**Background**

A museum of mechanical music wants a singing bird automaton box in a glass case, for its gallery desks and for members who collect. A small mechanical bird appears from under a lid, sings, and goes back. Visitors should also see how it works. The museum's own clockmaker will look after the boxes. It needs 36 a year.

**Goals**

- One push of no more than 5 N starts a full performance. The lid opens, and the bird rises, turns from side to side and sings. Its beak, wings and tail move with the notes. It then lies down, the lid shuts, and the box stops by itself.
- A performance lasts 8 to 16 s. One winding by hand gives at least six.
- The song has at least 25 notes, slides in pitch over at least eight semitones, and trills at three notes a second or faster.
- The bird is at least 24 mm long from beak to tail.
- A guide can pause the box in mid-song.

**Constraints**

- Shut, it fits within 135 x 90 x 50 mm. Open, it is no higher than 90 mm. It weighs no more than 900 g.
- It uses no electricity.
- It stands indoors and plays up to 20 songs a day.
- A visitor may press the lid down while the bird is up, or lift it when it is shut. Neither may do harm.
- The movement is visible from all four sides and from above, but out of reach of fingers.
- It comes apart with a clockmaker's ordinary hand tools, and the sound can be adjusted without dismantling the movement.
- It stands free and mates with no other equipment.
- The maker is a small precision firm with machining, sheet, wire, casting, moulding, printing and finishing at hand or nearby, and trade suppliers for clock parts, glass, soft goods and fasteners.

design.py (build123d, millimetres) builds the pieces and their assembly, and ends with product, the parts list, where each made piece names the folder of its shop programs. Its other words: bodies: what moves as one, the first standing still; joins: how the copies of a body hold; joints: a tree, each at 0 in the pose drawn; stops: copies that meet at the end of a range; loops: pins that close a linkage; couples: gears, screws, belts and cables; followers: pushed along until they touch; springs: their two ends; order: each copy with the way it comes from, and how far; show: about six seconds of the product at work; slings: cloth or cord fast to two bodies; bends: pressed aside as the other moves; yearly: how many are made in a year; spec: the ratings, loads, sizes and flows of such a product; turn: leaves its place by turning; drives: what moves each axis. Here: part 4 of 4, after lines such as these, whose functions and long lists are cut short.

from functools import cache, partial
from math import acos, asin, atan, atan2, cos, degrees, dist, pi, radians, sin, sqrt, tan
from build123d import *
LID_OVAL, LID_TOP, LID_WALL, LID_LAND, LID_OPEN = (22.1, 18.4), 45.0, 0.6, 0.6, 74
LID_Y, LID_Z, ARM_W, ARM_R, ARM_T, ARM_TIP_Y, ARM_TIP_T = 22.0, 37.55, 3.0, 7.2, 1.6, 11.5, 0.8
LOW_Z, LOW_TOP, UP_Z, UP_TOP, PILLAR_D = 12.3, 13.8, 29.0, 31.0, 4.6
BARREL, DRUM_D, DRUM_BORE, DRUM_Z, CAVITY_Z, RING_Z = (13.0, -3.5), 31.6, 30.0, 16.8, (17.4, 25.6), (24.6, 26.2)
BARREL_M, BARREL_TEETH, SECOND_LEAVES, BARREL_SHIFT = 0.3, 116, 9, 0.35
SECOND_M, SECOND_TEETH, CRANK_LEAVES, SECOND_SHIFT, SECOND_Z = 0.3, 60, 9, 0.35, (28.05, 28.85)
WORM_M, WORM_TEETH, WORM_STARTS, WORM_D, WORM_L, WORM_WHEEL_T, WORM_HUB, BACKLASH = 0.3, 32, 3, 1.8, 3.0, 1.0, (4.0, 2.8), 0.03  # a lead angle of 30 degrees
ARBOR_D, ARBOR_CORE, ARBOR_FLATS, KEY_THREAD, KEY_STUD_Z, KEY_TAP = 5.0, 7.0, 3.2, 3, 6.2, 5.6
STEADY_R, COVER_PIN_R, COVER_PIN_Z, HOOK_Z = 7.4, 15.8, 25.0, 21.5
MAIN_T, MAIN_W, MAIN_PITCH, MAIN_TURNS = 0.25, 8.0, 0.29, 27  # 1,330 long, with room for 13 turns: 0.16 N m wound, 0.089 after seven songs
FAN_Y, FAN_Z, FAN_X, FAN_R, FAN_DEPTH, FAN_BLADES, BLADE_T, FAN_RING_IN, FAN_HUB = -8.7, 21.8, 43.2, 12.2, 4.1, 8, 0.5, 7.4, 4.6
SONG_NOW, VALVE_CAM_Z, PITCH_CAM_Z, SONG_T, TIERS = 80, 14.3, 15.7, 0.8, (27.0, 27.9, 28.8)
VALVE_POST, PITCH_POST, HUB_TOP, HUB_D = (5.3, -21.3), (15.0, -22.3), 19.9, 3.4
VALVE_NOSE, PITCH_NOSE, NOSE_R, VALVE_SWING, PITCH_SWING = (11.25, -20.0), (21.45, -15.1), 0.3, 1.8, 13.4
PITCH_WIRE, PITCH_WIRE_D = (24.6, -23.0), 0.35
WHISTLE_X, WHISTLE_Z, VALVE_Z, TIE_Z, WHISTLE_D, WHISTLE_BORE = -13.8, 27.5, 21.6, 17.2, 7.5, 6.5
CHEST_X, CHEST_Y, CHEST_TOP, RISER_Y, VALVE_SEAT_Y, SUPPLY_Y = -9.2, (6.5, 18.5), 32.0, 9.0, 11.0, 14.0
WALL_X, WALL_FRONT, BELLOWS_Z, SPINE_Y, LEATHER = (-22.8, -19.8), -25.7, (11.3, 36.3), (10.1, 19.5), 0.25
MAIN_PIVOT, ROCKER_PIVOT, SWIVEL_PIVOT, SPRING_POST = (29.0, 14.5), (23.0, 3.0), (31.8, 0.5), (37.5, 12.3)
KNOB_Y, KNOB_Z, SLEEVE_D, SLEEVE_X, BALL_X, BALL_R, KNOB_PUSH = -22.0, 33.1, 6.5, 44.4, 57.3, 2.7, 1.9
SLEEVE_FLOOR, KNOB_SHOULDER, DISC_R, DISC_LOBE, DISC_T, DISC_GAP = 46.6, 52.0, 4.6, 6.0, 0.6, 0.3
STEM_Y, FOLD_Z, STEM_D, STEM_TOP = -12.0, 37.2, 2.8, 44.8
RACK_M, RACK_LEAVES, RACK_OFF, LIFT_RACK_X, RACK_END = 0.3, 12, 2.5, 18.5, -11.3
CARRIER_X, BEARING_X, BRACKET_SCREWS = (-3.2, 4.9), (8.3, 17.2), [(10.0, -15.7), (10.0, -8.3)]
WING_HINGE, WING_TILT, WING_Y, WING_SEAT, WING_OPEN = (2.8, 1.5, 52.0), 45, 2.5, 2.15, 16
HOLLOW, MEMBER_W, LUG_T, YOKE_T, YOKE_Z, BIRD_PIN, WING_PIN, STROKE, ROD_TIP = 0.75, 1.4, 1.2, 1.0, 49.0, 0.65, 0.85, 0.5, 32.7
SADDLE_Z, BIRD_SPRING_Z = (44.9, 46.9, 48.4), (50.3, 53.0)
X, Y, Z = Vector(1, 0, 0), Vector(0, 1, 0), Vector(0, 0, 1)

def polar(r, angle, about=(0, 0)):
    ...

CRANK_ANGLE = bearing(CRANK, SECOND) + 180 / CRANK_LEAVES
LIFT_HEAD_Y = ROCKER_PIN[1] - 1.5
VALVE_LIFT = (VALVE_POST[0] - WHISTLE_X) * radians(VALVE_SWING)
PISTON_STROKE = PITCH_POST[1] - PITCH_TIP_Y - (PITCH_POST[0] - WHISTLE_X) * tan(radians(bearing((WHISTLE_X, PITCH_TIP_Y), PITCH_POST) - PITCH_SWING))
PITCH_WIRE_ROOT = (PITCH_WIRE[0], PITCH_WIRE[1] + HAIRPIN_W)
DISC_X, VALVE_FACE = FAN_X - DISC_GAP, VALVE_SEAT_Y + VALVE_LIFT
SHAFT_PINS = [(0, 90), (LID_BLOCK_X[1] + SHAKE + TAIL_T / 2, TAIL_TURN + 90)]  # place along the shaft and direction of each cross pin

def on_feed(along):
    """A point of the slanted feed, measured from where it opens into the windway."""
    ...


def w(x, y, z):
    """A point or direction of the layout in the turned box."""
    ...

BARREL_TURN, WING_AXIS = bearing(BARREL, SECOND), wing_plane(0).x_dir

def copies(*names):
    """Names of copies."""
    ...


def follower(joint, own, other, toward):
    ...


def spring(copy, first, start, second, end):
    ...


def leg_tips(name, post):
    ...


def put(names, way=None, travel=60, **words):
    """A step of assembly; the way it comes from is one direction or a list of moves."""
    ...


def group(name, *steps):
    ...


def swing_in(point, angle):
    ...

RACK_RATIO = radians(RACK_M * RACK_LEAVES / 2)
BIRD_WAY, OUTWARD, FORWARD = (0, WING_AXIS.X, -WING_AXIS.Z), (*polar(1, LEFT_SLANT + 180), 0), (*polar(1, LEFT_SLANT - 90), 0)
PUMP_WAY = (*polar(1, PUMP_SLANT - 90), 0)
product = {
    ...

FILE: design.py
    "couples": [
        {"follows": "second", "drive": "barrel", "ratio": -BARREL_TEETH / SECOND_LEAVES, "between": copies("Second arbor", "Barrel")},
        {"follows": "crank", "drive": "second", "ratio": -SECOND_TEETH / CRANK_LEAVES, "between": copies("Crank arbor", "Second wheel")},
        {"follows": "fan", "drive": "crank", "ratio": WORM_TEETH / WORM_STARTS, "between": copies("Worm", "Worm wheel")},
        {"follows": "lift", "drive": "lift rack", "ratio": 1 / RACK_RATIO, "between": copies("Lift shaft", "Lift rack")},
        {"follows": "bird", "drive": "swivel rack", "ratio": -1 / RACK_RATIO, "between": copies("Spindle", "Swivel rack")},
        {"follows": "piston", "drive": "pitch lever", "ratio": -PISTON_STROKE / PITCH_SWING, "between": copies("Piston rod", "Pitch lever")},
        {"follows": "left wing", "drive": "yoke", "ratio": -WING_OPEN / STROKE, "between": ["Wing lug-1", "Yoke-1"]},
        {"follows": "right wing", "drive": "yoke", "ratio": WING_OPEN / STROKE, "between": ["Wing lug-2", "Yoke-1"]},
    ],
    "followers": [
        follower("click", "Click-1", "Ratchet-1", 1),
        follower("valve lever", "Valve lever-1", "Valve cam-1", 1),
        follower("valve", "Valve stem-1", "Valve lever-1", -1),
        follower("pitch lever", "Pitch lever-1", "Pitch cam-1", 1),
        follower("cam lever", "Cam lever-1", "Control cam-1", 1),
        follower("main lever", "Main pin-1", "Cam lever-1", -1),
        follower("lid", "Lid tail-1", "Prong-1", 1),
        follower("flap", "Flap arm-1", "Flap pin-1", -1),
        follower("rocker", "Rocker-1", "Main lever-1", -1),
        follower("lift rack", "Lift rack-1", "Rocker-1", 1),
        follower("stop lever", "Stop pin-1", "Control cam-1", 1),
        follower("swivel lever", "Lever pin-2", "Control cam-1", -1),
        follower("drive rod", "Drive rod-1", "Rod bush-2", 1),
        follower("swivel rack", "Swivel rack-1", "Drive rod-1", -1),
        follower("lifter", "Lifter arm-1", "Valve lever-1", -1),
        follower("yoke", "Push rod-1", "Lifter finger-1", -1),
        follower("beak", "Lower beak-1", "Yoke-1", 1),
        follower("tail", "Tail-1", "Yoke-1", -1),
    ],
    "slings": [["Right skin-1", "frame", "pump"], ["Left skin-1", "frame", "pump"], ["Reservoir skin-1", "frame", "reservoir"]],
    "bends": [copies("Click spring", "Click"), copies("Reservoir spring", "Reservoir board")],
    "springs": [
        spring("Mainspring-1", "arbor", (*polar(ARBOR_CORE / 2, 90 + BARREL_TURN, BARREL), FAN_Z), "barrel", (*polar(DRUM_BORE / 2 - MAIN_T / 2, 180 + BARREL_TURN, BARREL), HOOK_Z)),
        spring("Pitch spring-1", "frame", (*PITCH_WIRE_ROOT, UP_Z), "pitch lever", (PITCH_WIRE[0], PITCH_WIRE[1] + 0.8, PITCH_CAM_Z + SONG_T / 2)),
        spring("Lift spring-1", "frame", (LIFT_RACK_X, STEM_Y + 5, FOLD_Z - RACK_OFF), "lift rack", (LIFT_RACK_X, LIFT_HEAD_Y, FOLD_Z - RACK_OFF)),
        spring("Valve spring-1", "frame", (WHISTLE_X, CHEST_Y[1] - 2, VALVE_Z), "valve", (WHISTLE_X, VALVE_FACE + 1, VALVE_Z)),
        spring("Rack spring-1", "lift", (CARRIER_X[0], STEM_Y + RACK_OFF, FOLD_Z), "swivel rack", (RACK_END + 0.6, STEM_Y + RACK_OFF, FOLD_Z)),
        spring("Bird spring-1", "bird", (0, STEM_Y, BIRD_SPRING_Z[1]), "yoke", (0, STEM_Y, BIRD_SPRING_Z[0])),
        spring("Push spring-1", "frame", (SLEEVE_FLOOR, KNOB_Y, KNOB_Z), "knob", (KNOB_SHOULDER, KNOB_Y, KNOB_Z)),
        *(spring(copy, first, lower, second, upper) for copy, name, post, first, second in [
            ("Main lever spring-1", "main", SPRING_POST, "frame", "main lever"), ("Stop spring-1", "stop", MAIN_PIVOT, "stop lever", "frame"),
            ("Lid spring-1", "lid", MAIN_PIVOT, "cam lever", "main lever"), ("Rocker spring-1", "rocker", ROCKER_PIVOT, "rocker", "frame")] for lower, upper in [leg_tips(name, post)]),
    ],
    "order": [
        put("Lower plate"), put(copies(("Pivot bush", 2), ("Frame pillar", 3)), Z), put(copies(("Frame foot", 3)), -Z),
        group("crank", put("Crank arbor"), put("Worm wheel", -Z)), put("@crank", Z),
        group("barrel", put("Barrel"), put("Spring hook", [(*polar(3, BARREL_TURN), 0), (0, 0, 20)]), put("Steady pin", -Z), put("Cover pin", Z), put("Pitch cam", -Z), put("Valve cam", -Z),
              put("Barrel arbor", Z), put("Mainspring", in_place="wound"), put("Control cam", Z)),
        put("@barrel", Z),
        group("governor", put("Fan bracket"), put("Jewel", -X), put("Worm", X), put("Pivot bush-5", X), put("Fan", X)),
        put("@governor", [(0, 1, 0), (40, 0, 0)]), put(copies(("Dowel", 2), "Fan bracket screw"), -Z),
        group("second", put("Second arbor"), put("Second wheel", Z)), put("@second", Z),
        group("valve lever", put("Valve lever"), put("Valve hub", Z), put("Song post-1", -Z), put("Clip-1", Y, 10)),
        put("@valve lever", [(0, 0, 1.6), (0, -30, 0)], turn=swing_in(VALVE_POST, -8)),
        group("pitch lever", put("Pitch lever"), put("Pitch hub", Z), put("Song post-2", -Z), put("Clip-2", Y, 10)),
        put("@pitch lever", [(0, 0, 1.6), (0, -30, 0)], turn=swing_in(PITCH_POST, -10)),
        group("bellows", put("Bellows spine"), put("Spill ball", Z), put(["Spill pin", "Valve flap-1", "Valve flap-2"], -Y), put(copies(("Hinge eye", 2)), PUMP_WAY), put("Bellows wall", X),
              put("Reservoir wall", OUTWARD), put(["Reservoir back", "Valve flap-3", "Valve flap-4"], OUTWARD), put(["Hinge eye-3", "Hinge eye-4"], FORWARD),
              put("Pump board", PUMP_WAY), put("Reservoir board", FORWARD), put(["Board pin-1", "Board pin-3"], -Z), put(["Board pin-2", "Board pin-4"], Z),
              *(put(name, in_place="wound") for name in ("Right skin", "Left skin", "Reservoir skin")),  # the folded skins are laid round the boards and glued
              put("Reservoir spring", OUTWARD), put(copies(("Reservoir spring screw", 2)), OUTWARD),
              group("whistle", put("Valve block"), put("Whistle tie", -Y), group("tube", put("Whistle tube"), put("Whistle flange", -Y)), put("@tube", -Y), put("Whistle screw", -Y),
                    group("valve", put("Valve stem"), put("Valve head", Y)), put("@valve", Y), put("Valve spring", Y), put("Valve plug", Y),
                    group("piston", put("Piston"), put("Piston rod", -Y)), put("@piston", -Y)),
              put("@whistle", X), put(copies(("Bellows screw", 2)), X)),
        put("@bellows", Z), put(["Dowel-3", "Dowel-4", *copies(("Valve block screw", 2))], -Z),
        put("Flap guide", Z), put(["Dowel-5", "Dowel-6", "Flap guide screw"], -Z),
        group("upper plate", put("Upper plate"), put(["Pivot bush-3", "Pivot bush-4", "Pitch spring"], -Z), put([*copies(("Deck post", 4), "Guide post", "Lift stop"), "Dowel-7", "Dowel-8"], Z),
              group("lifter", put("Lifter block"), put("Lifter arbor", X), put("Lifter arm", -X), put("Lifter finger", X)), put("@lifter", -Y),
              put(copies(("Lifter block screw", 2)), Z)),
        put("@upper plate", Z), put(copies(("Plate screw", 3)), Z),
        put("Ratchet", -Z), put("Ratchet bridge", -Z), put(copies(("Bridge screw", 2)), -Z),
        put("Click", -Z), put("Click stud", -Z), put("Click spring", -Z), put(copies(("Click spring screw", 2)), -Z),
        group("swivel lever", put("Swivel lever"), put("Lever pin-2", -Z)), put("@swivel lever", Z),
        group("lift", put("Carrier"), put("Rack spring", -X), put("Swivel rack", -X), put("Spindle", -Z), put("Spindle retainer", -Z), put("Lift bracket", X), put("Lift spring", Y), put("Lift rack", Y),
              put("Lift shaft", X), put("Cross pin-3", Z)),
        put("@lift", [(0, 0, 0.2), (0, 0.4, 0), (0, 0, 40)]), put(copies(("Lift bracket screw", 2)), Z), put("Rocker", [(0, 3, 0), (0, 0, 20)]),
        group("cam lever", put("Cam lever"), put("Lid spring", -Z)), put("@cam lever", [(0, 3, 0), (-2, 30, 0)]),
        group("main lever", put("Main arbor"), put("Main lever", Z), put(copies("Main pin", ("Prong", 2)), Z)), put("@main lever", Z), put("Clip-3", Y, 15),
        put("Swivel post", Z), put("Rocker spring", Z), put("Pivot post-1", Z),
        group("stop lever", put("Stop lever"), put(["Stop pin", "Lever pin"], Z), put("Stop spring", Z), put("Stop hub", Z)), put("@stop lever", Z), put("Main arbor screw", Z),
        put("Main lever spring", Z), put("Pivot post-2", Z), put(copies(("Pivot screw", 3)), Z),
        put("Drive rod", Z), put(copies(("Rod bush", 2)), Z), put(["Link screw-2", "Link screw-3"], Z),
        put("Crank", Z), put("Crank screw", (*polar(1, CRANK_ANGLE + 180), 0), 20), put("Pump link", Z), put(["Crank pin", "Link bush"], Z), put("Link screw-1", Z),
        # The lid's hinge is built whole at the bench. It threads through the bezel, and comes off with the top pane when two screws are drawn
        group("lid", put("Lid"), put("Lid arm", (0, *polar(1, 270 - LID_OPEN))), put("Flap pin", X), put("Lid shaft", X), put("Cross pin-1", -Z), put("Lid block", X), put("Lid tail", X),
              put("Cross pin-2", (0, *polar(1, SHAFT_PINS[1][1])))),
        group("top", put("Top pane"), put("Bezel", Z), put("@lid", [(0, -14, 0), (0, 0, 50)], turn={"at": w(0, LID_Y, LID_Z), "axis": w(*X), "angle": 35})),
        put("@top", Z), put(copies(("Lid block screw", 2)), -Z),
        group("flap", put("Flap arm"), put(copies(("Flap stem", 2)), -Z), put("Flap", Z)), put("@flap", [(0, 0, 21.5), (0, -10, 0), (0, 0, 40)]),
        put("Deck", [(0, 0, 8), (0, -10, 0), (0, 0, 40)]), put(copies(("Deck screw", 4)), Z),
        group("knob", put("Knob pane"), put("Knob sleeve", X), put("Push spring", X), put("Knob", X), put("Pause disc", -X)), put("@knob", [(0, -1, 0), (30, 0, 0)]),
        put(copies(("Pillar", 4)), -Z), put(copies(("Cap", 4)), Z), put(copies(("Long pane", 2), "End pane"), -Z),
        group("base", put("Base"), put("Floor plate", Z), put(copies(("Blued screw", 4)), Z)), put("@base", -Z),
        put(copies(("Floor screw", 3), ("Foot", 4), "Key"), -Z),
        group("bird",
              group("left half", put("Left shell"), group("left wing", put("Left wing"), put("Wing lug-1", -X)), put("@left wing", X), put("Wing pin-1", BIRD_WAY), put("Eye-1", X)), put("@left half"),
              put(copies(("Bird pin", 2)), -X), put("Saddle", -X), group("yoke", put("Yoke"), put("Bird spring", Z)), put("@yoke", -X), put("Push rod", -Z),
              put(["Lower beak", "Tail"], -X), put("Upper beak", -X),
              group("right half", put("Right shell"), group("right wing", put("Right wing"), put("Wing lug-2", X)), put("@right wing", -X), put("Wing pin-2", BIRD_WAY), put("Eye-2", -X)), put("@right half", -X)),
        put("@bird", Z),
    ],
    "show": [
        {"move": {"barrel": 359.5 - SONG_NOW}, "seconds": 4.4, "steady": True},
        {"move": {"knob.slide": -0.85}, "seconds": 0.3},
        {"move": {"barrel": 361 - SONG_NOW}, "seconds": 0.05, "steady": True},
        {"move": {"barrel": 365 - SONG_NOW, "knob.slide": -KNOB_PUSH}, "seconds": 0.2, "steady": True},
        {"move": {"barrel": 360, "knob.slide": 0}, "seconds": 1.2, "steady": True},
    ],
    "spec": {"grams": 800, "size": [120, 78, None],
             "flows": [{"of": "air", "bar": 0.01, "in": w(WALL_X[0] - 2, SUPPLY_Y, VALVE_Z), "out": w(*on_feed(1)),
                        "open": {"valve": 0}, "shut": {"valve": -VALVE_LIFT}, "bore": 0.6}]},
}
